**Kick-off: omni-wheel forklift robot kit**

We sell build-it-yourself robot kits by post, to builders aged ten and up. They have asked for a machine that does a job once it is built. This one is a small radio-controlled forklift on omni wheels, with a pallet to carry. Plan for 50,000 kits a year.

**What it must do**
- Pick a loaded pallet off the floor and set it on a shelf 120 mm high. The load is 0.15 kg on top of the pallet.
- Reach that height within 25 s, and hold it with the power off.
- Drive in any direction and spin on the spot, loaded or empty, at 0.25 m/s on a level indoor floor.
- Run for 2 hours of mixed play on 5 V, and recharge from any USB charger.
- Survive a held wheel, or a fork driven into the end of its travel.
- Have one switch that stops every motor and can be reached while it drives.

**Limits**
- Built, with the pallet on: 400 mm long, 280 mm wide, 250 mm high, 0.9 kg without load.
- Unbuilt, every piece fits our carton, 220 mm long inside.
- Built with small hand tools packed in the box, without soldering. The chassis must come apart and go back together.
- Toy safety to EN 71 and EN 62115.

**What it must take**
- Our usual controller module: 18 x 43 mm, two rows of 15 pins at 2.54 mm pitch, rows 15.24 mm apart, programmed over USB.
- The receiver of our existing handset: 45 x 30 mm, 5 V, four outputs.

We have sheet cutting, moulding, machining, printing, metal forming, finishing and kit packing in house. Outside suppliers cover castings, extrusions, turned parts, springs, rubber, circuit boards, motors, cells and fasteners.

The designer's answer:

The load is small but sits far out. With 0.15 kg on a pallet of about 0.04 kg, the fork holds 1.9 N, and everything else follows from where that force acts. The robot I have in mind weighs about 0.85 kg, or 1.0 kg with the load, so I size the drives for 1.0 kg.

**Three wheels, and what they cost in stability**

Four omni wheels would give a squarer stance. With the lift that makes five motors. I want to limit each to 0.5 A so that a held wheel does no harm, and five take 2.5 A. An ordinary 5 V power bank gives 2.4 A. Three wheels and a lift take 2.0 A plus about 0.05 A for the logic, so I go with three, 120 degrees apart, one at the rear.

Each wheel is 70 mm across with two rows of three rollers, the rows turned 60 degrees to each other. For starting at 0.4 m/s² I allow 0.40 N for acceleration and 0.49 N for drag (5 % of the weight). Going forward, each front wheel supplies 0.58 of that: 0.51 N x 0.035 m = 0.018 N m. Sideways the ramp is 0.2 m/s², and the rear wheel supplies two thirds of 0.69 N, or 0.46 N. A TT-type gearmotor at 1:90 is rated at 0.05 N m and runs free at about 88 rpm behind its driver, which is 0.32 m/s at the rim.

The motor's own bushes carry the wheel. Near tipping, each front wheel takes up to 4.9 N, and its outer roller row lies 42.5 mm from the motor's face. That puts 0.21 N m on a 5.4 mm steel shaft with flats, about 20 MPa, so I add no outer bearing; wear of the bushes is to be tested.

The motors stand upright inside their walls. From an axle 35 mm above the floor, the motor's end reaches 88.2 mm. The top plate's underside therefore lies at 90 mm, and the walls are 71 mm high between the plates.

**A fork that must also be pushed down**

The pallet's centre lies 88 mm ahead of the guide rods, and the fork's sleeves are about 30 mm long. At a friction of 0.2, the sleeves drag with 2 x 0.2 x 88/30 = 1.2 times the load. A loaded fork on a string winch would go up and then stick there. A rack would push it down, but needs a brake to hold it. A screw pushes both ways and holds.

A standard M8 rod has 1.25 mm pitch. At 125 rpm it climbs 2.6 mm/s and needs 46 s for 120 mm, against 25 s allowed. I make my own screw: 24 mm across, 5 mm pitch, single start. Its lead angle is about 4 degrees at mid-thread, well under the friction angle of 11 degrees, so it holds with the power off.

The fork itself adds about 0.25 N, so with sleeve friction the screw must lift 2.15 x 2.2 = 4.7 N. I allow 5.7 N, which takes 5.7 x 0.0105 x tan 17° = 0.018 N m, and friction at its foot adds about 0.004 N m. A 34-tooth gear on the motor drives 24 teeth on the screw, so the motor sees 0.031 N m of its rated 0.05. Free speed is 88 x 34/24 x 5 mm, or 10.4 mm/s, and I expect 8 to 9 under load.

There is no limit switch. The screw's groove is closed at both ends of the 140 mm travel, and a nut tooth meets the closed end square on. The thread cannot wedge, and the motor simply stalls at its current limit.

The mast is two acetal rods, 9 mm across and 181 mm long, bolted to the base. The fork's moment is about 0.18 N m. Shared by two rods that lever on a 4.5 mm radius, it would pull each nylon bolt with 20 N. A cord from the head plate down to the rear edges of the top plate takes most of that, at under 1 N in each leg. Seven slits on each side let the builder set its tension.

**Pieces that post flat**

A moulded tub would be some 190 mm wide and 71 mm deep in the carton. Flat panels stack, so the chassis is 3 mm plywood, laser cut and painted black. Walls enter the plates by tabs with 0.3 mm of play, and a stretched O-ring round each tab's neck holds it. The rings come off by hand. The pallet is plain plywood, which we glue before packing.

At this volume the shaped plastics are moulded, with draft and even walls:
- **Rollers:** TPU, for grip, 900,000 a year. They turn on 2 mm steel pins that snap into the frames.
- **Roller frames, shaft adapters and motor gear:** PA6, for tough snap jaws and for a press fit on the shaft flats.
- **Lead screw and its foot gear:** acetal, because they slide.
- **Fork:** ABS in one piece with its nut teeth. The mould needs a slide from behind for those.
- **Electronics housing and floor:** ABS.

Rods and long spacers are sawn from tube whose bore is the M5 core size, then tapped at both ends. The two counterweights are 27 mm lengths of 16 mm square steel bar, tapped for the same nylon bolts and painted. Motors, power bank, nylon M5 bolts, pins, rings, foot bush, screws and connectors are bought.

**Power and wiring**

A power bank of 11 Wh, with its own protection, stands on edge in a cradle on the deck. Its USB lead runs to a breadboard unit on the base, which holds a resettable fuse and a rocker switch that cuts the motor rail. A diode feeds the controller from that rail, so a programming lead cannot drive the motors. Two driver boards on the deck each run two motors, with the 0.5 A limit built in. Every lead stays on the chassis, and none runs to the mast or fork.

**Building it**

The foot bush, the breadboard unit and the counterweights go on the base first. The supply leads are plugged in next, while there is room for fingers, then come the spacers and the loaded deck with the lift motor beneath it. Walls with their motors drop in from above, then wiring, battery, receiver and top plate. Next come the rods, with screw and fork lowered together, then the head plate and cord. The wheels go on last. Each comes off again once its hub bolt is out.

**Check against the brief**

- **Shelf at 120 mm:** met. At the top the pallet's underside is 137.5 mm above the floor, and still over 130 mm at its front edge when the fork sags. At the bottom the tines lie 2.5 mm below the pallet's frame, so they enter freely.
- **25 s:** about 17 s for the full travel by my estimate; to be tested.
- **Holding with the power off:** met on the angles above.
- **0.15 kg:** met on a level floor by estimate. I put the centre of mass 7 mm ahead of the middle, and the inner front rollers touch 48 mm ahead. The limit is then 0.85 x (48 − 7)/(156 − 48) = 0.32 kg. Without the counterweights it would be 0.22 kg, and a load centred 47 mm ahead of the pallet's middle would tip the robot; with them that point lies 124 mm ahead, beyond the pallet's edge. Raised and loaded, I expect it to rock onto its outer rollers at about 13 degrees and go over at about 20. The controller must ramp the wheels at 0.4 m/s², or 0.2 m/s² sideways, and let them coast to a stop.
- **Any direction, loaded:** to be tested with the full load, both sideways and spinning on the spot. Without counterweights the rear wheel would at times carry only about 0.41 N and slip, and at a ramp of 0.4 m/s² I would expect sideways grip only up to about 0.05 kg of load. So two steel blocks, 0.1 kg together, stand beside the rear motor, 68 mm behind the middle, and the sideways ramp is 0.2 m/s². On its outer rollers the rear wheel then carries 9.81 x (0.85 x 41 − 0.15 x 108)/(48 + 119.5) = 1.1 N. It has to push with 0.46 N, which takes a friction of 0.42. The limit of 0.05 kg rests on a friction of 0.45, so the margin is thin. If the wheel slips, the sideways ramp has to drop: at 0.1 m/s² a friction of 0.36 is enough.
- **0.25 m/s:** about 0.30 m/s sideways when empty and a little less when loaded, more going forward; to be tested.
- **2 hours:** 11 Wh at an average of 4 W is 2.75 h before converter losses; to be tested. At rest the robot draws only about 0.05 A, and many power banks then switch themselves off, so ours must be ordered to stay on. The battery must be lifted out to charge. Charging from any USB charger isn't shown yet: the kit's lead fits USB-A chargers, but USB-C ones need a second lead, which must be added, and a power bank that they recognise.
- **Held wheel, fork at its end:** current limited; heating to be tested.
- **One switch:** the rocker stops every motor, but it sits about 50 mm below the top plate, reached by a finger through the opening. Ease of reach is to be tested; if a builder can't hit it on the move, the switch has to rise to the top plate.
- **Size:** met, at 361 x 253 x 224 mm.
- **Mass:** 0.85 kg on my tally, counterweights included. That leaves only 0.05 kg, so the first complete robot has to be weighed.
- **Carton:** met. The longest piece is the top plate, 187 mm.
- **Hand tools:** two hex keys and cross-head drivers turn every screw, and there is no soldering; making the press fits by hand is to be tested. The signal jumpers are not keyed at the breadboard, so the label card has to guide the builder. For the supply a card is not enough, as 5 V put on backwards can overheat a board, so the three supply leads have keyed plugs, with keyed sockets on the breadboard. These are three-way with the middle pin unused: a motor's two-way plug put there by mistake finds only one pole.
- **Coming apart:** met for the plates, walls and deck. The breadboard unit is stuck down. Pulling the gear and adapters off their shafts by hand is to be tested.
- **Controller and receiver:** met. One plugs into two socket strips, the other sits on a hook-and-loop pad behind the battery.
- **EN 71 and EN 62115:** to be tested.

One more weak spot is the fork's sag. The play in the sleeves alone lets the tine tips drop about 4 mm. I accept it, because tighter bores could bind on rods that a builder has set slightly out of line.

design.py (build123d, millimetres) builds the pieces and their assembly, and ends with product, the parts list, where each made piece names the folder of its shop programs. Its other words: bodies: what moves as one, the first standing still; joins: how the copies of a body hold; joints: a tree, each at 0 in the pose drawn; stops: copies that meet at the end of a range; couples: gears, screws, belts and cables; rolls: how it runs on the floor; cables: drawn only; order: each copy with the way it comes from, and how far; show: about six seconds of the product at work; along: threaded on before the wire is fixed; carries: the load of its use; yearly: how many are made in a year; spec: the ratings, loads, sizes and flows of such a product; drives: what moves each axis; tools: tool points with their payload. Part 1 of 2:

FILE: design.py
"""Omni-wheel forklift robot kit: plywood chassis, three omni wheels, lead-screw fork and pallet."""
from functools import cache
from math import acos, cos, degrees, pi, radians, sin, sqrt, tan

from build123d import *


UP = (Align.CENTER, Align.CENTER, Align.MIN)
DOWN = (Align.CENTER, Align.CENTER, Align.MAX)
DRAFT, LEAD_IN = 0.6, 0.4
SLOPE = tan(radians(DRAFT))

# Plywood, tabs and their rubber rings
PLY, SLOT_PLAY = 3, 0.3
TAB, TAB_NECK, TAB_CAP, TAB_PITCH = 17.5, 14.5, 1.6, 29
RING_CORD = 1.8
M2, M2_CLEAR, M3, M3_CLEAR, M5, M5_CORE, M5_CLEAR, SNUG = 2, 2.4, 3, 3.4, 5, 4.2, 5.4, 5.1
MOTOR_SCREW, MOTOR_PILOT, CASE_SCREW, CASE_PILOT, TAPPING_L = 2.9, 2.3, 2.2, 1.7, 9.5  # screws for plastics

# Chassis: the fork points to -y; sides 1, 2 and 3 lie at these angles from +y
SIDES = {1: 240, 2: 0, 3: 120}
BASE_Z, SHORT_SPACER, LONG_SPACER, SPACER_D = 16, 25, 43, 8
BASE_TOP = BASE_Z + PLY
DECK_Z = BASE_TOP + SHORT_SPACER
DECK_TOP = DECK_Z + PLY
TOP_Z = DECK_TOP + LONG_SPACER
WALL_R, WALL_W = 77, 59
SPACERS = [(-54.3, 31), (54.3, 31)]
WEIGHTS, WEIGHT_W, WEIGHT_H = [(-20.5, 68), (20.5, 68)], 16, 27  # 50 g each, beside the rear motor
BASE_SHORT, BASE_LONG, BASE_LIP = 83.5, 69.5, 74.5
WINDOW_FRONT, TONGUE_W, TONGUE_Y = 56, 66, 15.5
TOP_SHORT, TOP_LONG, TOP_OPENING, TOP_LOBE, TOP_FRONT = 88, 77, 56.5, 27.5, 63
SLITS, SLIT_FIRST, SLIT_PITCH, SLIT_DEPTH, SLIT_W, SLIT_MOUTH, KNOT_D = 7, 8.4, 6.3, 6, 0.8, 0.8, 3
DECK_SHORT, DECK_LONG, DECK_FRONT, DECK_REAR, DECK_BAY_W, DECK_BAY_Y = 70, 72.5, 60, 68, 63, 20.5

# Gearmotor: TT pattern, 5.4 shaft with 3.7 flats, two mounting holes 17.5 apart
MOTOR_T, MOTOR_W, MOTOR_NOSE, MOTOR_BOX, MOTOR_END = 18.8, 22.4, 11.2, 25.8, 52
MOTOR_SCREWS = [(20.5, -8.75), (20.5, 8.75)]
MOTOR_NUB, MOTOR_HOOK, CAN_T, MOTOR_LID, SEAM = 11, 31, 15, 3.5, 0.3
SHAFT_D, SHAFT_FLATS, SHAFT_OUT, SHAFT_GRIP, SHAFT_TAPPED = 5.4, 3.7, 9, 0.08, 6

# Omni wheel
WHEEL_R, ROW_GAP, WHEEL_MID = 35, 23, 108
WHEEL_PHASE = {1: -40, 2: -40, 3: -23}
ROLLER_AT, DISCS, DISC_PITCH, DISC_ROOT, DISC_TIP, ROLLER_CORE = 23.8, 12, 3, 1.7, 1.1, 7.2
ROLLER_L, ROLLER_BOSS = 34.8, 5.6
PIN_D, PIN_L, PIN_H, ROLLER_BORE = 2, 42, 5.5, 2.3
FRAME_R, FRAME_WEB, RIM_T, RIM_NOTCH, RIB_T, RIB_H, BAY_L = 33.7, 1.8, 1.1, 18, 1.6, 3.6, 35.4
EJECTOR_D, EJECTORS = 2.4, [(12, 3), (26, 3.4)]
JAW_L, JAW_ROOT, JAW_TOP, JAW_H, BED_L = 2, 2.5, 1.3, 7.6, 1.6
BARB, BARB_UNDER = 0.3, 15
BARB_TIP = PIN_H + sqrt(BARB * (PIN_D - BARB)) + 0.05
HUB_D, HUB_WELL, BOSS_D, BOSS_H, PEG_D, PEG_AT = 20.6, 17, 10.6, 1.5, 2.6, 6.9
HUB_H = ROW_GAP / 2 - PIN_H
ADAPTER_D, ADAPTER_R = 9.4, WALL_R + 1.5
ADAPTER_L = WHEEL_MID - HUB_H - BOSS_H - ADAPTER_R

# Mast and lift
ROD_X, ROD_Y, ROD_D, ROD_L, TAPPED = 31.5, -68.5, 9, 181, 16
RODS = [(-ROD_X, ROD_Y), (ROD_X, ROD_Y)]
HEAD_Z, HEAD_EDGE = BASE_TOP + ROD_L, 7
FACE_Y = ROD_Y - HEAD_EDGE
EYE_X, EYE_UP, EYE_D, EYE_BACK, EAR_R, CHIN = 29.3, 15.8, 12, 1.5, 7, 6
SCREW_Y, SCREW_D, SCREW_ROOT, LEAD, TURNS = -51, 24, 18, 5, 34
CREST, CREST_ROUND, FLANK, THREAD_PLAY, NUT_GAP, COLLAR_H = 1.1, 0.7, 25, 0.25, 0.6, 1.2
SCREW_L = LEAD * TURNS
SCREW_BORE, SCREW_WEB, SEAT_L, KEY_W, KEY_R = 14.4, 2.4, 7, 2, 5.8
MODULE, MOTOR_TEETH, SCREW_TEETH, BACKLASH, GEAR_SIDE = 1, 34, 24, 0.3, 120
GEAR_GAP = MODULE * (MOTOR_TEETH + SCREW_TEETH) / 2
LIFT_X, LIFT_Y = GEAR_GAP * cos(radians(GEAR_SIDE)), SCREW_Y + GEAR_GAP * sin(radians(GEAR_SIDE))
THRUST, FOOT_H, GEAR_W, CAP_H, JOURNAL_PLAY = 0.5, 5.5, 3.8, 4, 0.2
BUSH_BORE, BUSH_D, BUSH_FLANGE, BUSH_GRIP = 5, 6, 10, 0.1
PIVOT_D = BUSH_BORE - JOURNAL_PLAY
SCREW_Z = BASE_TOP + THRUST + FOOT_H
SLEEVE_D, SLEEVE_L, SLEEVE_FLANGE, SLEEVE_RIM = 7, 12, 9.8, 1.5

# Fork carriage: origin between the rods, on top of the sleeves
FORK_Z, FORK_H, GUIDE_D, GUIDE_BORE, BOW, BOW_R, FORK_WALL = 167.5, 31, 14.2, 9.5, 11.3, 60, 2.3
TINE_W, TINE_TOP, TINE_HEEL, TINE_TIP, TINE_REACH, TINE_RIM, TINE_FLOOR = 11, -45.5, 7, 1.3, 162, 1.5, 1.8
ARM_TOP, ARM_FRONT, ARM_BACK, BAR_FROM, BAR_TO = -17.5, 19.3, 10.3, 20, 28.5
NUT_W, NUT_TOP, NUT_BOTTOM, NUT_TEETH, NUT_ARC, SCREW_TURN, FORK_ROUND = 8, -1.5, -28.5, 5, 34, -75, 0.6
NUT_START = 270 - NUT_ARC / 2
FIRST_TOOTH = (SCREW_Z - FORK_Z + LEAD * (NUT_START + 180 - SCREW_TURN) / 360) % LEAD - 2 * LEAD
LIFT_RANGE = [-112.5, 27.5]

# Pallet
PALLET_W, PALLET_L, PALLET_SLOT, PALLET_END, BLOCK_H = 98, 118, 13, 14, 9
PALLET_BAR = (PALLET_W - 4 * PALLET_SLOT) / 5
PALLET_Y, PALLET_Z = ROD_Y - BAR_TO - 0.3 - PALLET_L / 2, FORK_Z + TINE_TOP
RUNNERS = [k * (PALLET_W - PALLET_BAR) / 2 for k in (-1, 0, 1)]

# Battery and its cradle
CELL_L, CELL_H, CELL_T, CELL_Y, CELL_PORT, CELL_LID = 82, 47, 12, 1, 16, 2.5
RAIL_H, RAIL_TAB, CLIP_X, CLIP_H, CLIP_PLAY, CLIP_PINCH = 9, 74, 21.5, 21, 0.25, 0.15
CELL_Z = DECK_TOP + RAIL_H

# Boards
PCB, GRID, PH = 1.6, 2.54, 2
DRIVER_W, DRIVER_L, DRIVER_HOLES, DRIVER_X, DRIVER_Y, STANDOFF = 18, 40, 32, 40.8, 36, 8
DRIVER_Z = DECK_TOP + STANDOFF
INPUT_AT, OUTPUTS_AT, PH_H, PH_PLUG = (-6.2, 0), [(6.2, -3.6), (6.2, 3.6)], 6, 8
UNIT_AT, UNIT_X, UNIT_Y, UNIT_WALL, UNIT_FLOOR = (-8, 41.5), (-23, 40), (-22, 14.5), 1.5, 1.5
UNIT_PCB_Z, STRIP_H, POD_X, POD_H = 3.8, 8.5, 22.5, 19.5
UNIT_H = UNIT_PCB_Z + PCB + STRIP_H
STRIPS, STRIP_WAYS = [3.5 * GRID, -3.5 * GRID], 15
SUPPLY_AT, SUPPLY_WINDOW = [(col * GRID, -6.5 * GRID) for col in (-6, 6, 1)], (9, 5.6)
UNIT_POSTS, POST_HOLE, HEAD_WELL, HEAD_SEAT = [(-14, 0), (14, 0)], 2.7, 4.8, 2.2
SWITCH_AT, SWITCH_HOLE, SWITCH_PINS, LAMP_AT, USB_AT = (31, -11.5), (8.8, 13.4), 5.4, (27, 9.5), (35.9, 3)
LUG, LUG_SLOT, LUG_REACH = (3.6, 0.6), (4.2, 1), 16.5  # KCD11 solder lugs, and their length from the panel
CARD_T, HEADER_H, JUMPER_H, LAMP_D = 0.3, 2.5, 14, 3
RADIO_X, RADIO_W, RADIO_H, RADIO_T, PAD_T = 13, 45, 30, 1.2, 2


# ---------------------------------------------------------------- shared outlines

def polar(r, angle):
    return r * cos(radians(angle)), r * sin(radians(angle))


def hexagon(short, long):
    """Corners of a threefold hexagon, from the distances of its short and long sides."""
    half = (2 * long - short) / sqrt(3)
    return [tuple(Vector(x, short).rotate(Axis.Z, a))[:2] for a in (0, 120, 240) for x in (half, -half)]


def near(sketch, *points):
    """The sketch's corners that lie nearest to the points."""
    return [sketch.vertices().sort_by_distance(p)[0] for p in points]


def both(*points):
    return [(s * x, y) for x, y in points for s in (-1, 1)]


def wall_slots():
    return [Rot(0, 0, a) * Pos(s * TAB_PITCH / 2, WALL_R + PLY / 2) for a in SIDES.values() for s in (-1, 1)]


@cache
def ring_tab():
    """A tab that passes one plate toward +y and is necked for its rubber ring."""
    with BuildSketch() as tab:
        Rectangle(TAB, PLY + RING_CORD + TAB_CAP, align=(Align.CENTER, Align.MIN))
        with Locations(*both((TAB / 2, PLY + RING_CORD / 2))):
            SlotOverall(2 * (TAB - TAB_NECK) / 2, RING_CORD, mode=Mode.SUBTRACT)
    return tab.sketch


@cache
def shaft_section(less=0.0):
    with BuildSketch() as section:
        Circle((SHAFT_D - less) / 2)
        Rectangle(SHAFT_D + 1, SHAFT_FLATS - less, mode=Mode.INTERSECT)
    return section.sketch


def gear_outline(teeth):
    """Involute teeth of 20 degrees, the first on +x."""
    pitch = MODULE * teeth / 2
    base, root, tip = pitch * cos(radians(20)), pitch - 1.25 * MODULE, pitch + MODULE
    involute = lambda r: tan(acos(base / r)) - acos(base / r)
    half = lambda r: degrees((pi * MODULE - BACKLASH) / (4 * pitch) + involute(pitch) - involute(max(r, base)))
    radii = (root, (pitch + max(root, base)) / 2, tip)
    with BuildSketch() as gear:
        with BuildLine():
            for k in range(teeth):
                a = 360 * k / teeth
                ThreePointArc(*[polar(r, a - half(r)) for r in radii])
                Line(polar(tip, a - half(tip)), polar(tip, a + half(tip)))
                ThreePointArc(*[polar(r, a + half(r)) for r in radii])
                Line(polar(root, a + half(root)), polar(root, a + 360 / teeth - half(root)))
        make_face()
    return gear.sketch


# ---------------------------------------------------------------- plywood

def make_base_plate():
    motor, screw = (LIFT_X, LIFT_Y), (0, SCREW_Y)
    with BuildPart() as plate:
        with BuildSketch() as outline:
            Polygon(*hexagon(BASE_SHORT, BASE_LONG), align=None)
            fillet(outline.vertices(), 11)
            Polygon((-41, -BASE_LONG), (-35, -BASE_LIP), (35, -BASE_LIP), (41, -BASE_LONG), align=None)
            fillet(near(outline, *both((41, -BASE_LONG), (35, -BASE_LIP))), 5)
        extrude(amount=PLY)
        with BuildSketch() as window:
            Polygon((-65, -11.5), (-50.5, -36.5), (-14.5, -12.5), (8, -48), (8, -WINDOW_FRONT), (26, -WINDOW_FRONT), (33, -50.5),
                    (42.5, -50.5), (65, -11.5), (39, 34), (TONGUE_W / 2, 34), (TONGUE_W / 2, TONGUE_Y),
                    (-TONGUE_W / 2, TONGUE_Y), (-TONGUE_W / 2, 34), (-39, 34), align=None)
            fillet(near(window, (-14.5, -12.5), (8, -48), (33, -50.5), *both((TONGUE_W / 2, TONGUE_Y))), 7)
            fillet(near(window, (-50.5, -36.5), (8, -WINDOW_FRONT), (42.5, -50.5), *both((65, -11.5), (39, 34), (TONGUE_W / 2, 34))), 2)
        extrude(amount=PLY, mode=Mode.SUBTRACT)
        with BuildSketch() as eye:
            Polygon((-40.5, -45.5), (-33.5, -WINDOW_FRONT), (-8, -WINDOW_FRONT), (-8, -47), (-18, -31.5), align=None)
            fillet(eye.vertices(), 2)
        extrude(amount=PLY, mode=Mode.SUBTRACT)
        with BuildSketch():
            with Locations(*wall_slots()):
                Rectangle(TAB + SLOT_PLAY, PLY + SLOT_PLAY)
            with Locations(*SPACERS, *RODS, *WEIGHTS):
                Circle(M5_CLEAR / 2)
            with Locations(screw):
                Circle((BUSH_D - BUSH_GRIP) / 2)
            with Locations(motor):
                Circle(SHAFT_D / 2 + 0.3)
        extrude(amount=PLY, mode=Mode.SUBTRACT)
    return plate.part


def cord_slit(side, k):
    """Where the k-th cord slit meets the rear edge on side -1 or +1; +y of the place points outward."""
    return Rot(0, 0, -60 * side) * Pos(-side * (SLIT_FIRST + k * SLIT_PITCH), TOP_LONG)


def make_top_plate():
    notch, gap = 10.5, 10
    with BuildPart() as plate:
        with BuildSketch() as outline:
            Polygon(*hexagon(TOP_SHORT, TOP_LONG), align=None)
            fillet(outline.vertices(), 12)
            with Locations((0, ROD_Y)):
                Rectangle(2 * (ROD_X + notch), 20, align=(Align.CENTER, Align.MAX), mode=Mode.SUBTRACT)
                Rectangle(2 * ROD_X, 2 * (-ROD_Y - TOP_FRONT), mode=Mode.SUBTRACT)
            with Locations(*RODS):
                Circle(notch, mode=Mode.SUBTRACT)
            with Locations((0, SCREW_Y)):
                Circle(SCREW_D / 2 + 1.5, mode=Mode.SUBTRACT)
                Rectangle(2 * gap, 20, align=(Align.CENTER, Align.MAX), mode=Mode.SUBTRACT)
            fillet(near(outline, *both((ROD_X + notch, -TOP_LONG), (ROD_X - 9, -TOP_FRONT))), 3)
            fillet(near(outline, *both((gap, -TOP_FRONT))), 2)
        extrude(amount=PLY)
        with BuildSketch() as opening:
            Circle(TOP_OPENING)
            with Locations((0, SCREW_Y)):
                Circle(TOP_LOBE, mode=Mode.SUBTRACT)
            fillet(near(opening, *both((TOP_LOBE, SCREW_Y))), 6)
        extrude(amount=PLY, mode=Mode.SUBTRACT)
        with BuildSketch():
            with Locations(*wall_slots()):
                Rectangle(TAB + SLOT_PLAY, PLY + SLOT_PLAY)
            with Locations(*SPACERS):
                Circle(M5_CLEAR / 2)
            with Locations(*[cord_slit(side, k) for side in (-1, 1) for k in range(SLITS)]):
                Rectangle(SLIT_W, 2 * SLIT_DEPTH)
                RegularPolygon(SLIT_W / 2 + SLIT_MOUTH, 4)
        extrude(amount=PLY, mode=Mode.SUBTRACT)
    return plate.part


def make_motor_wall():
    high, axle = TOP_Z - BASE_TOP, WHEEL_R - BASE_TOP
    with BuildPart() as wall:
        with BuildSketch():
            Rectangle(WALL_W, high, align=(Align.CENTER, Align.MIN))
            with Locations(*both((TAB_PITCH / 2, high))):
                add(ring_tab())
            with Locations(*both((TAB_PITCH / 2, 0))):
                add(ring_tab(), rotation=180)
            with Locations((0, axle)):
                Circle(ADAPTER_D / 2 + 0.6, mode=Mode.SUBTRACT)
                with Locations(*[(y, x) for x, y in MOTOR_SCREWS]):
                    Circle(M3_CLEAR / 2, mode=Mode.SUBTRACT)
                with Locations((0, MOTOR_NUB)):
                    Circle(2.2, mode=Mode.SUBTRACT)  # for the motor's locating nub
                with Locations((0, MOTOR_HOOK)):
                    Rectangle(6, 3, mode=Mode.SUBTRACT)
        extrude(amount=PLY)
    return wall.part


def make_deck():
    with BuildPart() as deck:
        with BuildSketch() as outline:
            Polygon(*hexagon(DECK_SHORT, DECK_LONG), align=None)
            with Locations((0, -DECK_FRONT)):
                Rectangle(200, DECK_FRONT + DECK_REAR, align=(Align.CENTER, Align.MIN), mode=Mode.INTERSECT)
            with Locations((0, DECK_BAY_Y)):
                Rectangle(DECK_BAY_W, 60, align=(Align.CENTER, Align.MIN), mode=Mode.SUBTRACT)
            with Locations((0, SCREW_Y)):
                Circle(SCREW_D / 2 + 2, mode=Mode.SUBTRACT)
                Rectangle(SCREW_D + 4, 20, align=(Align.CENTER, Align.MAX), mode=Mode.SUBTRACT)
            fillet(near(outline, *both((DECK_BAY_W / 2, DECK_REAR), (44, DECK_REAR))), 7)
            fillet(near(outline, *both((14, -DECK_FRONT), (46, -DECK_FRONT), (82, 2))), 4)
            with Locations(*[Rot(0, 0, SIDES[k]) * Pos(0, WALL_R) for k in (1, 3)]):
                Rectangle(MOTOR_W + 2, 2 * (MOTOR_T + 2.5), mode=Mode.SUBTRACT)
            with Locations((0, CELL_Y)):
                Rectangle(RAIL_TAB + SLOT_PLAY, PLY + SLOT_PLAY, mode=Mode.SUBTRACT)
            with Locations(*both((CLIP_X, CELL_Y))):
                Rectangle(PLY + SLOT_PLAY, TAB + SLOT_PLAY, mode=Mode.SUBTRACT)
            with Locations(*SPACERS):
                Circle(M5_CLEAR / 2, mode=Mode.SUBTRACT)
            with Locations(*standoffs(), *[(LIFT_X + x, LIFT_Y + y) for x, y in MOTOR_SCREWS]):
                Circle(M3_CLEAR / 2, mode=Mode.SUBTRACT)
            with Locations((LIFT_X + MOTOR_HOOK, LIFT_Y)):
                Rectangle(3, 6, mode=Mode.SUBTRACT)
        extrude(amount=PLY)
    return deck.part


def standoffs():
    return both((DRIVER_X, DRIVER_Y - DRIVER_HOLES / 2), (DRIVER_X, DRIVER_Y + DRIVER_HOLES / 2))


def make_cradle_rail():
    end, horn = CELL_L / 2 + 0.4, 7
    with BuildPart() as rail:
        with BuildSketch() as outline:
            Rectangle(2 * end + 7, RAIL_H + horn, align=(Align.CENTER, Align.MIN))
            with Locations((0, RAIL_H)):
                RectangleRounded(2 * end, 20, 5, align=(Align.CENTER, Align.MIN), mode=Mode.SUBTRACT)
            fillet(outline.vertices().group_by(Axis.Y)[-1], 1.2)
            Rectangle(RAIL_TAB, PLY, align=(Align.CENTER, Align.MAX))
            with Locations(*both((CLIP_X, RAIL_H / 2))):
                Rectangle(PLY + SLOT_PLAY, RAIL_H, align=(Align.CENTER, Align.MIN), mode=Mode.SUBTRACT)
        extrude(amount=PLY / 2, both=True)
    return rail.part


def make_cradle_clip():
    """The jaws lean in and pinch the battery under a lead-in; it lifts out by hand for charging."""
    jaw = CELL_T / 2 + CLIP_PLAY
    side = [(jaw + 6.5, 0), (jaw + 3, CLIP_H), (jaw + 0.3, CLIP_H), (CELL_T / 2 - CLIP_PINCH, CLIP_H - 2.5), (jaw, RAIL_H)]
    with BuildPart() as clip:
        with BuildSketch() as outline:
            Polygon(*side, *[(-x, y) for x, y in side[::-1]], align=None)
            fillet(outline.vertices().group_by(Axis.Y)[-1], 1.2)
            add(ring_tab(), rotation=180)
            with Locations((0, RAIL_H / 2)):
                Rectangle(PLY + SLOT_PLAY, 20, align=(Align.CENTER, Align.MAX), mode=Mode.SUBTRACT)
        extrude(amount=PLY / 2, both=True)
    return clip.part


def make_head_plate():
    with BuildPart() as plate:
        with BuildSketch():
            with BuildSketch(mode=Mode.PRIVATE) as centres:
                Polygon(*RODS, (0, SCREW_Y + 2), align=None)
            offset(centres.sketch, HEAD_EDGE)
            with Locations((0, FACE_Y)):
                add(ring_tab(), rotation=180)
            with Locations(*RODS, (0, SCREW_Y)):
                Circle(M5_CLEAR / 2, mode=Mode.SUBTRACT)
        extrude(amount=PLY)
    return plate.part


def make_face_plate():
    chin, brow, jaw = -CHIN, 14, 26
    cheek = (EYE_X + polar(EAR_R, -27)[0], EYE_UP + polar(EAR_R, -27)[1])
    with BuildPart() as plate:
        with BuildSketch() as outline:
            Polygon((-jaw, chin), (jaw, chin), cheek, (EYE_X, brow), (-EYE_X, brow), (-cheek[0], cheek[1]), align=None)
            with Locations(*both((EYE_X, EYE_UP))):
                Circle(EAR_R)
            fillet(near(outline, *both((jaw, chin), (EYE_X - EAR_R, brow))), 4)
            Rectangle(TAB + SLOT_PLAY, PLY + SLOT_PLAY, mode=Mode.SUBTRACT)
        extrude(amount=PLY)
    return plate.part


def make_pallet_deck():
    with BuildPart() as deck:
        with BuildSketch():
            Rectangle(PALLET_W, PALLET_L)
            with GridLocations(PALLET_SLOT + PALLET_BAR, 0, 4, 1):
                Rectangle(PALLET_SLOT, PALLET_L - 2 * PALLET_END, mode=Mode.SUBTRACT)
        extrude(amount=PLY)
    return deck.part


def make_pallet_frame():
    wide, long = (PALLET_W - 3 * PALLET_BAR) / 2, (PALLET_L - PALLET_BAR) / 2 - PALLET_END
    with BuildPart() as frame:
        with BuildSketch():
            Rectangle(PALLET_W, PALLET_L)
            with GridLocations(wide + PALLET_BAR, long + PALLET_BAR, 2, 2):
                Rectangle(wide, long, mode=Mode.SUBTRACT)
        extrude(amount=PLY)
    return frame.part


def pallet_strip(length, thick):
    with BuildPart() as strip:
        with BuildSketch():
            Rectangle(PALLET_BAR, length)
        extrude(amount=thick)
    return strip.part


def make_pallet_end_block():
    return pallet_strip(PALLET_END, BLOCK_H)


def make_pallet_middle_block():
    return pallet_strip(PALLET_BAR, BLOCK_H)


def make_pallet_runner():
    return pallet_strip(PALLET_L, PLY)


# ---------------------------------------------------------------- wheels

def barrel(along):
    """A roller's radius at that distance from its middle: it lies on the wheel's circle."""
    return sqrt(WHEEL_R ** 2 - along ** 2) - ROLLER_AT


def make_omni_roller():
    """Discs with round edges on a slim core; a small boss at each end runs against the frame."""
    r, core = DISC_TIP / 2, ROLLER_CORE / 2
    with BuildPart() as roller:
        with BuildSketch(Plane.XZ):
            with Locations((ROLLER_BORE / 2, 0)):
                Rectangle((ROLLER_BOSS - ROLLER_BORE) / 2, ROLLER_L, align=(Align.MIN, Align.CENTER))
                Rectangle(core - ROLLER_BORE / 2, (DISCS - 1) * DISC_PITCH + DISC_TIP, align=(Align.MIN, Align.CENTER))
            for k in range(DISCS):
                z = (k - (DISCS - 1) / 2) * DISC_PITCH
                low, high = (r if k == end else DISC_ROOT / 2 for end in (0, DISCS - 1))
                with BuildLine():
                    edge = ThreePointArc((barrel(z) - r, z - r), (barrel(z), z), (barrel(z) - r, z + r))
                    Polyline(edge @ 1, (core, z + high), (core, z - low), edge @ 0)
                make_face()
        revolve(axis=Axis.Z)
    return roller.part


def at_pin_seats(shape):
    """Six copies of a shape drawn at one seat, where +x points outward and +y runs along the pin, away from its roller."""
    one = Pos(ROLLER_AT, BAY_L / 2) * shape
    return [Rot(0, 0, a) * end for a in (60, 180, 300) for end in (one, one.mirror(Plane.XZ))]


def seat_part(*outlines):
    """Sections across the pin, drawn out over a jaw's length; the far end leans 3 degrees."""
    with BuildPart() as part:
        with BuildSketch(Plane.XZ):
            for outline in outlines:
                Polygon(*outline, align=None)
        extrude(amount=2 * JAW_L, both=True)
        with BuildSketch(Plane.YZ):
            Polygon((0, 0), (JAW_L + 0.25, 0), (JAW_L - 0.15, JAW_H), (0, JAW_H), align=None)
        extrude(amount=3 * PIN_D, both=True, mode=Mode.INTERSECT)
    return part.part


def barb_windows(high):
    """The room under each pair of barbs, open to the frame's plain face."""
    return at_pin_seats(seat_part([(-PIN_D / 2, 0), (PIN_D / 2, 0), (PIN_D / 2, high), (-PIN_D / 2, high)]))


def jaw_outline(side):
    """A tapered jaw on that side of the pin, with a lead-in over its barb."""
    r = PIN_D / 2
    points = [(r, 0), (r + JAW_ROOT, 0), (r + JAW_ROOT, FRAME_WEB), (r + JAW_TOP, JAW_H - LEAD_IN), (r + JAW_TOP - LEAD_IN, JAW_H), (r + 0.1, JAW_H),
              (r - BARB, BARB_TIP + 0.3), (r - BARB, BARB_TIP), (r, BARB_TIP - BARB * tan(radians(BARB_UNDER)))]
    return [(side * x, z) for x, z in points[::side]]


def make_roller_frame():
    """Plain face on z = 0, an arm on +x. Two frames lock back to back, 60 degrees apart."""
    half, edge = BAY_L / 2, ROLLER_AT - barrel(BAY_L / 2) - 1.3
    with BuildSketch() as bay:
        with BuildLine():
            ThreePointArc((edge, -half), (ROLLER_AT - barrel(0) - 0.8, 0), (edge, half))
            Polyline((edge, half), (40, half), (40, -half), (edge, -half))
        make_face()
        fillet(near(bay, (edge, half), (edge, -half)), 1.5)
    with BuildPart() as seats:
        with BuildSketch(Plane.XY.offset(FRAME_WEB)):
            with Locations((-PIN_D, JAW_L - 0.5)):
                Rectangle(2 * PIN_D, BED_L + 0.5, align=Align.MIN)
        bed = extrude(amount=PIN_H - PIN_D / 2 - FRAME_WEB, taper=1, mode=Mode.PRIVATE)
        tie = [(PIN_D, 0), (3 * PIN_D, 0), (3 * PIN_D, PIN_H), (PIN_D, PIN_H)]
        add(at_pin_seats(seat_part(jaw_outline(-1), jaw_outline(1), tie)))
        add(at_pin_seats(bed))
        Cylinder(FRAME_R - RIM_T / 2, JAW_H, align=UP, mode=Mode.INTERSECT)
    with BuildPart() as frame:
        with BuildSketch():
            Circle(FRAME_R)
        extrude(amount=FRAME_WEB)
        # rim, notched in the middle of each arm; it keeps the pins from sliding out
        with BuildSketch(Plane.XZ):
            Polygon((FRAME_R - RIM_T - 0.06, FRAME_WEB), (FRAME_R, FRAME_WEB), (FRAME_R - 0.05, PIN_H), (FRAME_R - RIM_T, PIN_H), align=None)
        revolve(axis=Axis.Z)
        with BuildSketch(Plane.XY.offset(RIB_H)):
            with PolarLocations(FRAME_R, 3):
                Rectangle(6, FRAME_R * radians(RIM_NOTCH))
        extrude(amount=PIN_H, taper=-3, mode=Mode.SUBTRACT)
        with BuildSketch():
            with PolarLocations(0, 3, 60):
                add(bay.sketch)
        extrude(amount=10, mode=Mode.SUBTRACT)
        # hub with its cored well, bolt boss and three ribs
        with BuildSketch():
            Circle(HUB_D / 2)
        extrude(amount=-HUB_H, taper=1)
        with BuildSketch(Plane.XY.offset(FRAME_WEB)):
            Circle(HUB_WELL / 2)
        extrude(amount=-HUB_H, taper=1, mode=Mode.SUBTRACT)
        floor = Plane.XY.offset(FRAME_WEB - HUB_H)
        with BuildSketch(floor):
            Circle(BOSS_D / 2)
            with PolarLocations(0, 3):
                Rectangle(HUB_WELL / 2 + 0.5, RIB_T + 0.1, align=(Align.MIN, Align.CENTER))
        extrude(amount=HUB_H - FRAME_WEB + BOSS_H, taper=DRAFT)
        with BuildSketch(Plane.XY.offset(FRAME_WEB)):
            with PolarLocations(HUB_WELL / 2 + 0.2, 3):
                Rectangle(FRAME_R - HUB_WELL / 2 - 1, RIB_T, align=(Align.MIN, Align.CENTER))
        extrude(amount=RIB_H - FRAME_WEB)
        with BuildSketch(Plane.XY.offset(FRAME_WEB)):
            with PolarLocations(0, 3):
                with Locations(*[(x, side * y) for x, y in EJECTORS for side in (-1, 1)]):
                    Circle(EJECTOR_D / 2)
        extrude(amount=-0.1, mode=Mode.SUBTRACT)
        # snap seats: the pin's end lies on a bed, under two barbs; the floor's push drives it further under the inner one
        add(seats.part)
        add(barb_windows(PIN_H), mode=Mode.SUBTRACT)
        # pegs and holes that key the two frames
        with Locations((0, 0, -HUB_H)):
            with PolarLocations(PEG_AT, 3):
                Cone(PEG_D / 2 - 0.3, PEG_D / 2 - 0.1, FRAME_WEB, align=DOWN)
            with PolarLocations(PEG_AT, 3, 60):
                Cylinder(PEG_D / 2, FRAME_WEB, align=UP, mode=Mode.SUBTRACT)
            Cone(M5_CLEAR / 2, M5_CLEAR / 2 + 0.1, HUB_H + BOSS_H, align=UP, mode=Mode.SUBTRACT)
    return frame.part


ADAPTER_WEB, ADAPTER_THREAD = 1.5, 11.5
ADAPTER_SOCKET = WALL_R + SHAFT_OUT - ADAPTER_R
ADAPTER_HOLE = ADAPTER_L - ADAPTER_SOCKET - ADAPTER_WEB


def make_shaft_adapter():
    """On the motor's flats, kept by a screw in the shaft's end; three dogs reach between the inner frame's ribs."""
    with BuildPart() as adapter:
        with Locations((0, 0, ADAPTER_L - 2)):
            Cone(ADAPTER_D / 2 - 0.2, ADAPTER_D / 2, ADAPTER_L - 2, align=DOWN)
            Cylinder(HUB_WELL / 2 - 0.3, 2, align=UP)
        with BuildSketch(Plane.XY.offset(ADAPTER_L)):
            Circle(HUB_WELL / 2 - 0.3)
            Circle(BOSS_D / 2 + 0.6, mode=Mode.SUBTRACT)
            with PolarLocations(0, 3):
                Rectangle(HUB_WELL, RIB_T + 0.2, align=(Align.MIN, Align.CENTER), mode=Mode.SUBTRACT)
        extrude(amount=3)
        extrude(shaft_section(SHAFT_GRIP), amount=ADAPTER_SOCKET, mode=Mode.SUBTRACT)
        chamfer(adapter.faces().sort_by(Axis.Z)[0].inner_wires()[0].edges(), LEAD_IN)
        with Locations((0, 0, ADAPTER_L)):
            Cylinder(M5_CORE / 2, ADAPTER_HOLE, align=DOWN, mode=Mode.SUBTRACT)
            Cylinder(M5 / 2, ADAPTER_THREAD, align=DOWN, mode=Mode.SUBTRACT)
            Hole(M2_CLEAR / 2)
    return adapter.part


# ---------------------------------------------------------------- mast and lift

def tapped_tube(outside, length):
    with BuildPart() as tube:
        Cylinder(outside / 2, length, align=UP)
        Cylinder(M5_CORE / 2, length, align=UP, mode=Mode.SUBTRACT)
        with Locations((0, 0, 0), (0, 0, length - TAPPED)):
            Cylinder(M5 / 2, TAPPED, align=UP, mode=Mode.SUBTRACT)
    return tube.part


def make_guide_rod():
    return tapped_tube(ROD_D, ROD_L)


def make_long_spacer():
    return tapped_tube(SPACER_D, LONG_SPACER)


def make_short_spacer():
    with BuildPart() as spacer:
        Cylinder(SPACER_D / 2, SHORT_SPACER, align=UP)
        Hole(M5_CLEAR / 2)
    return spacer.part


def make_counterweight():
    """Square bar, bolted to the base from below."""
    with BuildPart() as weight:
        Box(WEIGHT_W, WEIGHT_W, WEIGHT_H, align=UP)
        chamfer(weight.edges(), 0.5)
        Cylinder(M5_CORE / 2, WEIGHT_H, align=UP, mode=Mode.SUBTRACT)
        Cylinder(M5 / 2, TAPPED, align=UP, mode=Mode.SUBTRACT)
    return weight.part


def ridge_half(r):
    """Half the height of the thread's ridge at radius r."""
    return CREST / 2 + (SCREW_D / 2 - r) * tan(radians(FLANK))


@cache
def threaded_bar():
    """Right-hand single-start vee thread; the crest crosses +x at each whole lead."""
    foot, crest = SCREW_ROOT / 2 - 0.3, SCREW_D / 2
    with BuildSketch(Plane.XZ) as ridge:
        Polygon((foot, -ridge_half(foot)), (crest, -CREST / 2), (crest, CREST / 2), (foot, ridge_half(foot)), align=None)
        fillet(ridge.vertices().group_by(Axis.X)[-1], CREST_ROUND)
    with BuildPart() as turn:
        sweep(ridge.sketch, path=Edge.make_helix(LEAD, 2 * LEAD, SCREW_ROOT / 2), is_frenet=True)
    with BuildPart() as lead:
        Cylinder(SCREW_ROOT / 2, 4 * LEAD, rotation=(0, 0, 90))
        with Locations((0, 0, -LEAD / 2)):
            add(turn.part, rotation=(0, 0, 180))
        Box(2 * SCREW_D, 2 * SCREW_D, LEAD, align=UP, mode=Mode.INTERSECT)
    ends = lead.faces().filter_by(GeomType.PLANE).sort_by(Axis.Z)
    skin = [Pos(0, 0, k * LEAD) * f for k in range(TURNS) for f in lead.faces() if f not in ends]
    return Solid(Shell([ends[0], *skin, Pos(0, 0, SCREW_L - LEAD) * ends[-1]]))


def keyed_bore(depth, tight=0.0):
    """The screw's bore at that depth from its foot: round, with a key on +y and -y."""
    with BuildSketch() as bore:
        Circle(SCREW_BORE / 2 - depth * SLOPE + tight)
        with PolarLocations(KEY_R - depth * SLOPE, 2, 90):
            Rectangle(3, KEY_W + 2 * depth * SLOPE, align=(Align.MIN, Align.CENTER), mode=Mode.SUBTRACT)
    return bore.sketch


@cache
def screw_hollows():
    """The two hollows, one from each end to the web in the middle; the upper one is the top bearing."""
    deep = (SCREW_L - SCREW_WEB) / 2
    with BuildPart() as lower:
        loft([keyed_bore(0), Pos(0, 0, deep) * keyed_bore(deep)], ruled=True)
    with BuildPart() as upper:
        with Locations((0, 0, SCREW_L)):
            Cone(SCREW_BORE / 2 - deep * SLOPE, SCREW_BORE / 2, deep, align=DOWN)
    return lower.part, upper.part


def groove_end(lift, tooth, way):
    """Closes the groove against that tooth's end, upward (way 1) or downward, as far as the mould's parting.
    The tooth meets it square on and takes no thrust, so the fork can't jam at either end."""
    face = (NUT_START + NUT_ARC * (way > 0) - SCREW_TURN + 360 * lift / LEAD) % 360
    z = FORK_Z + lift + FIRST_TOOTH - tooth * LEAD + LEAD * NUT_ARC / 360 * (way > 0) - SCREW_Z
    arc = way * (90 - face) % 180
    foot, top, half = SCREW_ROOT / 2 - 0.6, SCREW_D / 2 - 0.3, LEAD / 2 - 0.2
    with BuildSketch(Plane.XZ) as section:
        Polygon((foot, -half), (top, -half), (top, half), (foot, half), align=None)
    with BuildPart() as dog:
        sweep(section.sketch, path=Edge.make_helix(LEAD, LEAD * arc / 360, SCREW_ROOT / 2), is_frenet=True)
    back = arc * (way < 0)
    return Pos(0, 0, z - LEAD * back / 360) * Rot(0, 0, face - back) * dog.part


def make_lead_screw():
    root, reach = SCREW_ROOT / 2 + 0.1, (SCREW_D - SCREW_ROOT) / 2 + 1
    with BuildPart() as end_chamfer:
        with BuildSketch(Plane.XZ):
            Polygon((root, SCREW_L), (root + reach, SCREW_L - reach), (root + reach, SCREW_L + 1), (root, SCREW_L + 1), align=None)
        revolve(axis=Axis.Z)
    with BuildPart() as collar:
        Cylinder(SCREW_D / 2 + 0.1, COLLAR_H, align=UP)
    with BuildPart() as screw:
        add(threaded_bar(), clean=False)
        add([groove_end(LIFT_RANGE[0], NUT_TEETH - 1, -1), groove_end(LIFT_RANGE[1], 0, 1)], clean=False)
        add(collar.part, clean=False)
        add(end_chamfer.part, mode=Mode.SUBTRACT, clean=False)
        add(screw_hollows(), mode=Mode.SUBTRACT, clean=False)
    return screw.part


def screw_plug():
    """Keys into the screw's foot from z = 0 upward; base and head plate keep it there."""
    with BuildPart() as plug:
        loft([Pos(0, 0, z) * keyed_bore(z, tight) for z, tight in ((0, 0.03), (SEAT_L - 2 * LEAD_IN, 0.03), (SEAT_L, -LEAD_IN))], ruled=True)
    return plug.part


def make_screw_gear():
    """Foot of the screw: its teeth stand on z = -FOOT_H, round a thrust collar and a pivot that run in the foot bush."""
    with BuildPart() as gear:
        extrude(gear_outline(SCREW_TEETH), amount=FOOT_H, dir=(0, 0, -1))
        add(screw_plug())
        with Locations((0, 0, -FOOT_H)):
            Cone(8.8, 8.7, FOOT_H - 2.2, align=UP, mode=Mode.SUBTRACT)
        with Locations((0, 0, -2.2)):
            Cone(4.4, 4.5, FOOT_H - 2.2, align=DOWN)
        with Locations((0, 0, -FOOT_H)):
            Cone(PIVOT_D / 2 - (THRUST + PLY) * SLOPE, PIVOT_D / 2, THRUST + PLY, align=DOWN)
        chamfer(gear.edges().sort_by(Axis.Z)[0], 0.5)
        with Locations((0, 0, SEAT_L)):
            Cone(4.3, 4.4, SEAT_L, align=DOWN, mode=Mode.SUBTRACT)
        Cone(2.2, 2.3, FOOT_H - 1.6, align=DOWN, mode=Mode.SUBTRACT)
        Cone(0.9, 1.1, FOOT_H + PLY / 2, align=DOWN, mode=Mode.SUBTRACT)
    return gear.part


def make_screw_cap():
    """Bolted under the head plate, its collar's underside on z = 0; the screw turns on its journal."""
    journal, pocket = SCREW_BORE / 2 - JOURNAL_PLAY, SEAT_L + CAP_H - 2.2
    with BuildPart() as cap:
        Cone(SCREW_D / 2, SCREW_D / 2 - 0.05, CAP_H, align=UP)
        chamfer(cap.edges().sort_by(Axis.Z)[-1], 0.3)
        with BuildSketch():
            Circle(SCREW_D / 2 - 1.8)
            Circle(SCREW_ROOT / 2, mode=Mode.SUBTRACT)
        extrude(amount=CAP_H - 2.2, mode=Mode.SUBTRACT)
        Cone(journal - SEAT_L * SLOPE, journal, SEAT_L, align=DOWN)
        chamfer(cap.edges().sort_by(Axis.Z)[0], LEAD_IN)
        with Locations((0, 0, -SEAT_L)):
            Cone(5.6, 5.45, pocket, align=UP, mode=Mode.SUBTRACT)
            Cone(4.1, 4.25, pocket, align=UP)
        with Locations((0, 0, CAP_H)):
            Hole(M5 / 2)
    return cap.part


def make_top_sleeve():
    """Clamped on the head plate by the cap's bolt; the brace cord loops round it."""
    with BuildPart() as sleeve:
        Cone(SLEEVE_D / 2, SLEEVE_D / 2 + SLEEVE_L * SLOPE, SLEEVE_L, align=UP)
        with Locations((0, 0, SLEEVE_L)):
            Cylinder(SLEEVE_FLANGE / 2, SLEEVE_RIM, align=DOWN)
            Cone(SNUG / 2, SNUG / 2 + SLEEVE_L * SLOPE, SLEEVE_L, align=DOWN, mode=Mode.SUBTRACT)
    return sleeve.part


GEAR_HUB = DECK_Z - MOTOR_T - BASE_TOP - THRUST - 0.2


def make_motor_gear():
    with BuildPart() as gear:
        extrude(gear_outline(MOTOR_TEETH), amount=GEAR_W, dir=(0, 0, 1))
        with BuildSketch():
            Circle(MODULE * (MOTOR_TEETH / 2 - 3.5))
            Circle(4.5, mode=Mode.SUBTRACT)
        extrude(amount=GEAR_W - 2.2, mode=Mode.SUBTRACT)  # cored from below
        with Locations((0, 0, GEAR_W)):
            Cylinder(4.5, GEAR_HUB - GEAR_W, align=UP)
        extrude(shaft_section(SHAFT_GRIP), amount=GEAR_HUB, mode=Mode.SUBTRACT)
        chamfer(gear.faces().sort_by(Axis.Z)[-1].inner_wires()[0].edges(), LEAD_IN)
    return gear.part


def carriage_section(grow):
    """Two guide sleeves and the bowed front between them, blended, and grown by their draft."""
    bow, sleeve = Vector(0, BOW_R - BOW), Vector(ROD_X, 0)
    toward = lambda a, b, r: a + (b - a).normalized() * r
    across = lambda p: Vector(-p.X, p.Y)

    def blend(from_bow, radius):
        """Centre of a blend that touches the sleeve and lies so far from the bow's centre."""
        apart, reach = (sleeve - bow).length, GUIDE_D / 2 + radius
        angle = degrees(acos((from_bow ** 2 + apart ** 2 - reach ** 2) / (2 * from_bow * apart)))
        return bow + (toward(bow, sleeve, from_bow) - bow).rotate(Axis.Z, -angle)

    front, back, r = blend(BOW_R + 4, 4), blend(BOW_R - FORK_WALL - 2, 2), GUIDE_D / 2 + grow
    a, b = toward(bow, front, BOW_R + grow), toward(sleeve, front, r)
    c, d = toward(sleeve, back, r), toward(bow, back, BOW_R - FORK_WALL - grow)
    arcs = [(a, toward(front, (a + b) / 2, 4 - grow), b), (b, sleeve + Vector(r, 0), c), (c, toward(back, (c + d) / 2, 2 - grow), d)]
    with BuildSketch() as section:
        with BuildLine():
            ThreePointArc(across(a), (0, -BOW - grow), a)
            ThreePointArc(d, (0, -BOW + FORK_WALL + grow), across(d))
            for arc in arcs:
                ThreePointArc(*arc)
                ThreePointArc(*map(across, arc))
        make_face()
    return section.sketch


def fork_underside():
    """The lower edge of an arm and its tine as (y, z) points: sleeve, throat, heel, tip."""
    low = TINE_TOP - TINE_HEEL
    return [(-ARM_BACK + 3, -FORK_H), (-ARM_BACK, -FORK_H - 3), (-ARM_BACK - 0.5, low + 9.5), (-BAR_FROM, low), (-BAR_TO, low), (-TINE_REACH, TINE_TOP - TINE_TIP)]


def draw_underside():
    a, b, c, d, e, f = fork_underside()
    RadiusArc(a, b, -3.2)
    Line(b, c)
    RadiusArc(c, d, 10)
    Polyline(d, e, f)


@cache
def fork_hollows():
    """What is cored out from below: the arms' backs and the nut rib."""
    top, front, low = ARM_TOP - FORK_WALL, -ARM_FRONT + FORK_WALL, TINE_TOP - TINE_HEEL
    with BuildPart() as arm:
        with BuildSketch(Plane.YZ):
            with BuildLine():
                Polyline((-24.4, TINE_TOP - FORK_WALL), (-24.6, low - 1), (-7.7, low - 1), (-8.1, top), (-9, top))
                RadiusArc((-9, top), (front, ARM_TOP - 11.5), -9.3)
                Line((front, ARM_TOP - 11.5), (front - 0.3, TINE_TOP + 5))
                RadiusArc((front - 0.3, TINE_TOP + 5), (-24.4, TINE_TOP - FORK_WALL), 8)
            make_face()
        extrude(amount=TINE_W, both=True)
        with BuildSketch(Plane.XY.offset(low - 1)):
            Rectangle(TINE_W - 2 * 2, 70)
        extrude(amount=40, taper=DRAFT, mode=Mode.INTERSECT)
    with BuildPart() as hollows:
        with Locations(*both((ROD_X, 0))):
            add(arm.part)
        with BuildSketch(Plane.XY.offset(NUT_BOTTOM)):
            with Locations((0, -BOW + FORK_WALL + 0.4)):
                Rectangle(NUT_W - 3.4, 11.8, align=(Align.CENTER, Align.MIN))
        extrude(amount=NUT_TOP - NUT_BOTTOM - 2, taper=DRAFT)
    return hollows.part


def guide_bores():
    with BuildPart() as bores:
        with Locations(*both((ROD_X, 0))):
            Cone(GUIDE_BORE / 2 + FORK_H * tan(radians(0.5)), GUIDE_BORE / 2, FORK_H, align=DOWN)
        with Locations(*[(x, y, -FORK_H) for x, y in both((ROD_X, 0))]):
            Cone(GUIDE_BORE / 2 + 2 * LEAD_IN, GUIDE_BORE / 2, 2 * LEAD_IN, align=UP)
    return bores.part


def make_fork():
    nut, low, tip = SCREW_Y - ROD_Y, TINE_TOP - TINE_HEEL, fork_underside()[-1]
    with BuildPart() as arm:
        with BuildSketch(Plane.YZ):
            with BuildLine():
                draw_underside()
                Polyline(tip, (-TINE_REACH, TINE_TOP), (-ARM_FRONT - 6.3, TINE_TOP))
                TangentArc((-ARM_FRONT - 6.3, TINE_TOP), (-ARM_FRONT - 0.3, TINE_TOP + 5.8), tangent=(1, 0))
                Line((-ARM_FRONT - 0.3, TINE_TOP + 5.8), (-ARM_FRONT, ARM_TOP - 10.7))
                TangentArc((-9, ARM_TOP), (-ARM_FRONT, ARM_TOP - 10.7), tangent=(-1, 0))
                Polyline((-9, ARM_TOP), (-2, ARM_TOP), (-2, -FORK_H), fork_underside()[0])
            make_face()
        extrude(amount=TINE_W, both=True)
        with BuildSketch(Plane.XY.offset(low)):
            Rectangle(TINE_W, 400)
        extrude(amount=40, taper=DRAFT, mode=Mode.INTERSECT)
        sides = arm.faces().sort_by(Axis.X)
        crown = [e for f in (sides[0], sides[-1]) for e in f.edges() if e.center().Z > TINE_TOP - 0.01
                 and (e.center().Y < -ARM_FRONT + 4 or e.center().Z > ARM_TOP - 0.01)]
        fillet(crown, FORK_ROUND)
    with BuildPart() as channel:
        with BuildSketch(Plane.YZ):
            Polygon((-26.8, TINE_TOP + 1), (-TINE_REACH, TINE_TOP + 1), (-TINE_REACH, tip[1] + TINE_FLOOR),
                    (-BAR_TO, low + TINE_FLOOR), (-27.2, low + TINE_FLOOR), align=None)
        extrude(amount=TINE_W, both=True)
        with BuildSketch(Plane.XY.offset(TINE_TOP + 1)):
            Rectangle(TINE_W - 2 * TINE_RIM, 400)
        extrude(amount=-9, taper=2, mode=Mode.INTERSECT)
    with BuildSketch(Plane.XZ) as vee:
        half = lambda r: LEAD / 2 - ridge_half(r) - THREAD_PLAY
        inner, outer = SCREW_ROOT / 2 + NUT_GAP, SCREW_D / 2 + NUT_GAP + 0.3
        Polygon((inner, -half(inner)), (outer, -half(outer)), (outer, half(outer)), (inner, half(inner)), align=None)
    with BuildPart() as tooth:
        sweep(vee.sketch, path=Edge.make_helix(LEAD, LEAD * NUT_ARC / 360, SCREW_ROOT / 2), is_frenet=True)
    with BuildPart() as rib:
        with BuildSketch(Plane.XY.offset(NUT_BOTTOM)):  # ends short of the screw's gear
            with Locations((0, -BOW + 1)):
                Rectangle(NUT_W + 0.6, BOW + 8, align=(Align.CENTER, Align.MIN))
        extrude(amount=NUT_TOP - NUT_BOTTOM, taper=DRAFT)
        with Locations((0, nut, 0)):
            Cylinder(SCREW_D / 2 + NUT_GAP, FORK_H, align=DOWN, mode=Mode.SUBTRACT)
        with Locations(*[Pos(0, nut, FIRST_TOOTH - k * LEAD) * Rot(0, 0, NUT_START) for k in range(NUT_TEETH)]):
            add(tooth.part)
    with BuildPart() as fork:
        loft([Pos(0, 0, -FORK_H) * carriage_section(FORK_H * tan(radians(1)) - 0.15), carriage_section(-0.15)], ruled=True)
        fillet(fork.faces().sort_by(Axis.Z)[-1].edges(), FORK_ROUND)
        with Locations(*both((ROD_X, 0))):
            add(arm.part)
            add(channel.part, mode=Mode.SUBTRACT)
        with Locations((0, -BAR_TO, low)):
            Box(2 * ROD_X - TINE_W + 1, BAR_TO - BAR_FROM, 2.2, align=(Align.CENTER, Align.MIN, Align.MIN))
        add(rib.part)
        add(fork_hollows(), mode=Mode.SUBTRACT)
        add(guide_bores(), mode=Mode.SUBTRACT)
    return fork.part


# ---------------------------------------------------------------- breadboard unit and boards

def unit_outline(inset):
    with BuildSketch() as outline:
        with Locations((UNIT_X[0] + inset, UNIT_Y[0] + inset)):
            RectangleRounded(UNIT_X[1] - UNIT_X[0] - 2 * inset, UNIT_Y[1] - UNIT_Y[0] - 2 * inset, max(2.5 - inset, 0.8), align=Align.MIN)
    return outline.sketch

def pod_outline(inset, z):
    lean = (z - UNIT_FLOOR) * SLOPE
    with BuildSketch(Plane.XY.offset(z)) as outline:
        with Locations((POD_X + inset, UNIT_Y[0] + inset + lean)):
            RectangleRounded(UNIT_X[1] - POD_X - 2 * inset - lean, UNIT_Y[1] - UNIT_Y[0] - 2 * (inset + lean), 2.5 - inset - lean, align=Align.MIN)
    return outline.sketch


USB_W, USB_H, USB_L = 8.9, 3.2, 6.8
USB_DEPTH, USB_SHELL, USB_OVERMOULD = 6.2, 6.65, (12.35, 6.5)  # USB Type-C: the receptacle's depth, the plug's shell, its largest overmould
NOTCH_PLAY, NOTCH_LEAN = 0.4, 3
USB_Z = UNIT_PCB_Z + PCB + USB_H / 2


def unit_room():
    roof = UNIT_H - UNIT_WALL
    with BuildPart() as room:
        extrude(Pos(0, 0, UNIT_FLOOR) * unit_outline(UNIT_WALL), amount=roof - UNIT_FLOOR, taper=DRAFT)
        extrude(pod_outline(UNIT_WALL, roof), amount=POD_H - UNIT_H, taper=DRAFT)
    return room.part


def inlet_notch():
    """Lets the USB-C plug's overmould into the end wall, so that the plug goes fully home."""
    high = USB_Z + USB_OVERMOULD[1] / 2 + NOTCH_PLAY - UNIT_FLOOR
    wide = USB_OVERMOULD[0] + 2 * (NOTCH_PLAY + high * tan(radians(NOTCH_LEAN)))
    with BuildPart() as notch:
        with BuildSketch(Plane.YZ.offset(UNIT_X[1] - 3)):
            with Locations((USB_AT[1], UNIT_FLOOR)):
                Trapezoid(wide, high, 90 - NOTCH_LEAN, align=(Align.CENTER, Align.MIN))
        extrude(amount=20)
    return notch.part


def make_breadboard_housing():
    roof = UNIT_H - UNIT_WALL
    with BuildPart() as housing:
        extrude(Pos(0, 0, UNIT_FLOOR) * unit_outline(0), amount=UNIT_H - UNIT_FLOOR, taper=DRAFT)
        extrude(pod_outline(0, UNIT_H), amount=POD_H - UNIT_H, taper=DRAFT)
        add([unit_room(), inlet_notch()], mode=Mode.SUBTRACT)
        with Locations(*[(x, y, roof) for x, y in UNIT_POSTS]):
            Cone(2.4, 2.5, roof - UNIT_PCB_Z - PCB, align=DOWN)
        with Locations(*[(x, y, UNIT_PCB_Z + PCB) for x, y in UNIT_POSTS]):
            Cone(CASE_PILOT / 2 + 0.05, CASE_PILOT / 2 - 0.03, roof - UNIT_PCB_Z - PCB, align=UP, mode=Mode.SUBTRACT)
        with BuildSketch(Plane.XY.offset(roof)):
            with Locations(*[(0, y) for y in STRIPS]):
                Rectangle(STRIP_WAYS * GRID + 0.9, 2 * GRID + 0.5)
            with Locations(*SUPPLY_AT):
                Rectangle(*SUPPLY_WINDOW)
        extrude(amount=UNIT_WALL, mode=Mode.SUBTRACT)
        with BuildSketch(Plane.XY.offset(POD_H)):
            with Locations(SWITCH_AT):
                Rectangle(*SWITCH_HOLE)  # KCD11 rocker cut-out
            with Locations(LAMP_AT):
                Circle(LAMP_D / 2 + 0.1)
        extrude(amount=-UNIT_WALL, mode=Mode.SUBTRACT)
    return housing.part


def head_wells():
    """Sink the two case screws into the floor, under its adhesive backing."""
    with BuildPart() as wells:
        with Locations(*UNIT_POSTS):
            Cone(HEAD_WELL / 2 + 0.05, HEAD_WELL / 2, HEAD_SEAT, align=UP)
    return wells.part


def make_breadboard_floor():
    with BuildPart() as floor:
        extrude(unit_outline(0), amount=UNIT_FLOOR)
        with BuildSketch(Plane.XY.offset(UNIT_FLOOR)):
            add(unit_outline(UNIT_WALL + 0.1))
            add(unit_outline(UNIT_WALL + 1.3), mode=Mode.SUBTRACT)
        extrude(amount=UNIT_PCB_Z - UNIT_FLOOR)  # lip that locates the housing and carries the board
        with Locations(*[(x, y, UNIT_FLOOR) for x, y in UNIT_POSTS]):
            Cylinder(HEAD_WELL / 2 + 1.2, UNIT_PCB_Z - UNIT_FLOOR, align=UP)
            Hole(POST_HOLE / 2)
        add(head_wells(), mode=Mode.SUBTRACT)
    return floor.part


def make_breadboard_pcb():
    with BuildPart() as board:
        extrude(unit_outline(UNIT_WALL + 0.35), amount=PCB)
        with Locations(*[(x, y, PCB) for x, y in UNIT_POSTS]):
            Hole(POST_HOLE / 2)
        with BuildSketch():
            with Locations(SWITCH_AT):
                with GridLocations(0, SWITCH_PINS, 1, 2):
                    SlotOverall(*LUG_SLOT)
        extrude(amount=PCB, mode=Mode.SUBTRACT)
    return board.part


CARD_SLOT = (STRIP_WAYS * GRID - 0.3, 2 * GRID - 0.9)


def make_label_card():
    with BuildPart() as card:
        with BuildSketch():
            with Locations((0, sum(UNIT_Y) / 2)):
                RectangleRounded(2 * POD_X - 0.6, UNIT_Y[1] - UNIT_Y[0], 1)
                with Locations((0.3 - POD_X, 0)):
                    Circle(5)
            with Locations(*[(0, y) for y in STRIPS]):
                RectangleRounded(*CARD_SLOT, 0.5, mode=Mode.SUBTRACT)
            with Locations(*SUPPLY_AT):
                RectangleRounded(*SUPPLY_WINDOW, 0.5, mode=Mode.SUBTRACT)
        extrude(amount=CARD_T)
    return card.part


def make_driver_board():
    with BuildPart() as board:
        with BuildSketch():
            RectangleRounded(DRIVER_W, DRIVER_L, 2)
            with GridLocations(0, DRIVER_HOLES, 1, 2):
                Circle(1.6, mode=Mode.SUBTRACT)
        extrude(amount=PCB)
    return board.part


# ---------------------------------------------------------------- bought parts

def make_bolt(length):
    with BuildPart() as bolt:
        Cylinder(M5 / 2, length, align=DOWN)
        Cylinder(4.25, 5, align=UP)
        chamfer(bolt.edges().sort_by(Axis.Z)[0], 0.6)
        fillet(bolt.edges().sort_by(Axis.Z)[-1], 0.5)
        with BuildSketch(Plane.XY.offset(5)):
            RegularPolygon(2, 6, major_radius=False)
        extrude(amount=-2.75, mode=Mode.SUBTRACT)
    return bolt.part


def make_shaft_screw():
    with BuildPart() as screw:
        Cylinder(M2 / 2, 5, align=DOWN)
        Cylinder(1.9, 2, align=UP)
        with BuildSketch(Plane.XY.offset(2)):
            RegularPolygon(0.75, 6, major_radius=False)
        extrude(amount=-1.1, mode=Mode.SUBTRACT)
    return screw.part


def make_pan_screw(length):
    with BuildPart() as screw:
        Cylinder(M3 / 2, length, align=DOWN)
        Cylinder(2.8, 2.4, align=UP)
        chamfer(screw.edges().sort_by(Axis.Z)[0], 0.35)
        fillet(screw.edges().sort_by(Axis.Z)[-1], 1.3)
        with BuildSketch(Plane.XY.offset(2.4)):
            Rectangle(3, 0.7)
            Rectangle(0.7, 3)
        extrude(amount=-1.4, mode=Mode.SUBTRACT)
    return screw.part


def make_tapping_screw(d):
    with BuildPart() as screw:
        Cylinder(d / 2, TAPPING_L - 0.8 * d, align=DOWN)
        with Locations((0, 0, -TAPPING_L)):
            Cone(0.1 * d, d / 2, 0.8 * d, align=UP)
        Cylinder(0.95 * d, 0.83 * d, align=UP)
        fillet(screw.edges().sort_by(Axis.Z)[-1], 0.45 * d)
        with BuildSketch(Plane.XY.offset(0.83 * d)):
            Rectangle(d, d / 4)
            Rectangle(d / 4, d)
        extrude(amount=-d / 2, mode=Mode.SUBTRACT)
    return screw.part


def make_standoff():
    with BuildPart() as standoff:
        with BuildSketch():
            RegularPolygon(2.75, 6, major_radius=False)
            Circle(M3 / 2, mode=Mode.SUBTRACT)
        extrude(amount=STANDOFF)
    return standoff.part


def make_foot_bush():
    """The flange lies on z = 0."""
    with BuildPart() as bush:
        Cylinder(BUSH_D / 2, PLY, align=DOWN)
        chamfer(bush.edges().sort_by(Axis.Z)[0], 0.3)
        Cylinder(BUSH_FLANGE / 2, THRUST, align=UP)
        Hole(BUSH_BORE / 2)
    return bush.part


def make_roller_pin():
    with BuildPart() as pin:
        Cylinder(PIN_D / 2, PIN_L, align=UP)
        chamfer(pin.edges().filter_by(GeomType.CIRCLE), 0.2)
    return pin.part


def make_tab_ring():
    """An O-ring as it lies stretched round a tab's neck, on z = 0."""
    with BuildPart() as ring:
        with BuildSketch(Plane.XY.offset(RING_CORD / 2), mode=Mode.PRIVATE) as course:
            RectangleRounded(TAB_NECK + RING_CORD, PLY + RING_CORD, 1.3)
        with BuildSketch(Plane.YZ):
            with Locations(((PLY + RING_CORD) / 2, RING_CORD / 2)):
                Circle(RING_CORD / 2)
        sweep(path=course.sketch.wire())
    return ring.part


def make_cord_knot():
    """A stopper knot in the brace cord, under the top plate."""
    with BuildPart() as knot:
        Sphere(KNOT_D / 2)
        Cylinder(SLIT_W / 2, KNOT_D, mode=Mode.SUBTRACT)
    return knot.part


def seam(outline, plane):
    """The fine groove where two halves of a case meet."""
    with BuildPart() as groove:
        with BuildSketch(plane):
            offset(outline, SEAM)
            offset(outline, -SEAM, mode=Mode.SUBTRACT)
        extrude(amount=SEAM / 2, both=True)
    return groove.part


def make_gearmotor():
    """The shaft's face lies on z = 0 and the can points to +x."""
    with BuildPart() as motor:
        with BuildSketch() as box:
            with Locations((-MOTOR_NOSE, 0)):
                Rectangle(MOTOR_NOSE + MOTOR_BOX, MOTOR_W, align=(Align.MIN, Align.CENTER))
            fillet(box.vertices().group_by(Axis.X)[0], 5)
        extrude(amount=-MOTOR_T)
        add(seam(box.sketch, Plane.XY.offset(-MOTOR_LID)), mode=Mode.SUBTRACT)
        for start, end, across, thick in ((MOTOR_BOX, 37, MOTOR_W, 17.4), (37, 46, 20, CAN_T), (46, MOTOR_END, 21, CAN_T + 1)):
            with BuildSketch(Plane.YZ.offset(start)):
                with Locations((0, -MOTOR_T / 2)):
                    Circle(across / 2)
                    Rectangle(across, thick, mode=Mode.INTERSECT)
            extrude(amount=end - start)
        with Locations((MOTOR_END, 0, -MOTOR_T / 2)):
            Cylinder(3.2, 2.4, rotation=(0, 90, 0))
        with Locations((MOTOR_HOOK, 0, -MOTOR_T / 2)):
            Box(2.2, 5, MOTOR_T + 3)
        with Locations((MOTOR_NUB, 0)):
            Cylinder(2, 1.5, align=UP)
        with Locations(*MOTOR_SCREWS):
            Hole(MOTOR_PILOT / 2)
        Hole(SHAFT_D / 2 + 0.03)
    return motor.part


def make_motor_shaft():
    with BuildPart() as shaft:
        Cylinder(SHAFT_D / 2, MOTOR_T - 0.2, align=DOWN)
        extrude(shaft_section(), amount=SHAFT_OUT)
        chamfer(shaft.edges().group_by(Axis.Z)[-1], 0.3)
        with Locations((0, 0, SHAFT_OUT)):
            Hole(M2 / 2, SHAFT_TAPPED)
    return shaft.part


def make_eye_back():
    with BuildPart() as back:
        Cylinder(EYE_D / 2, EYE_BACK, align=UP)
    return back.part


def make_eye_pupil():
    with BuildPart() as pupil:
        Cylinder(3.3, 0.5, align=UP)
    return pupil.part
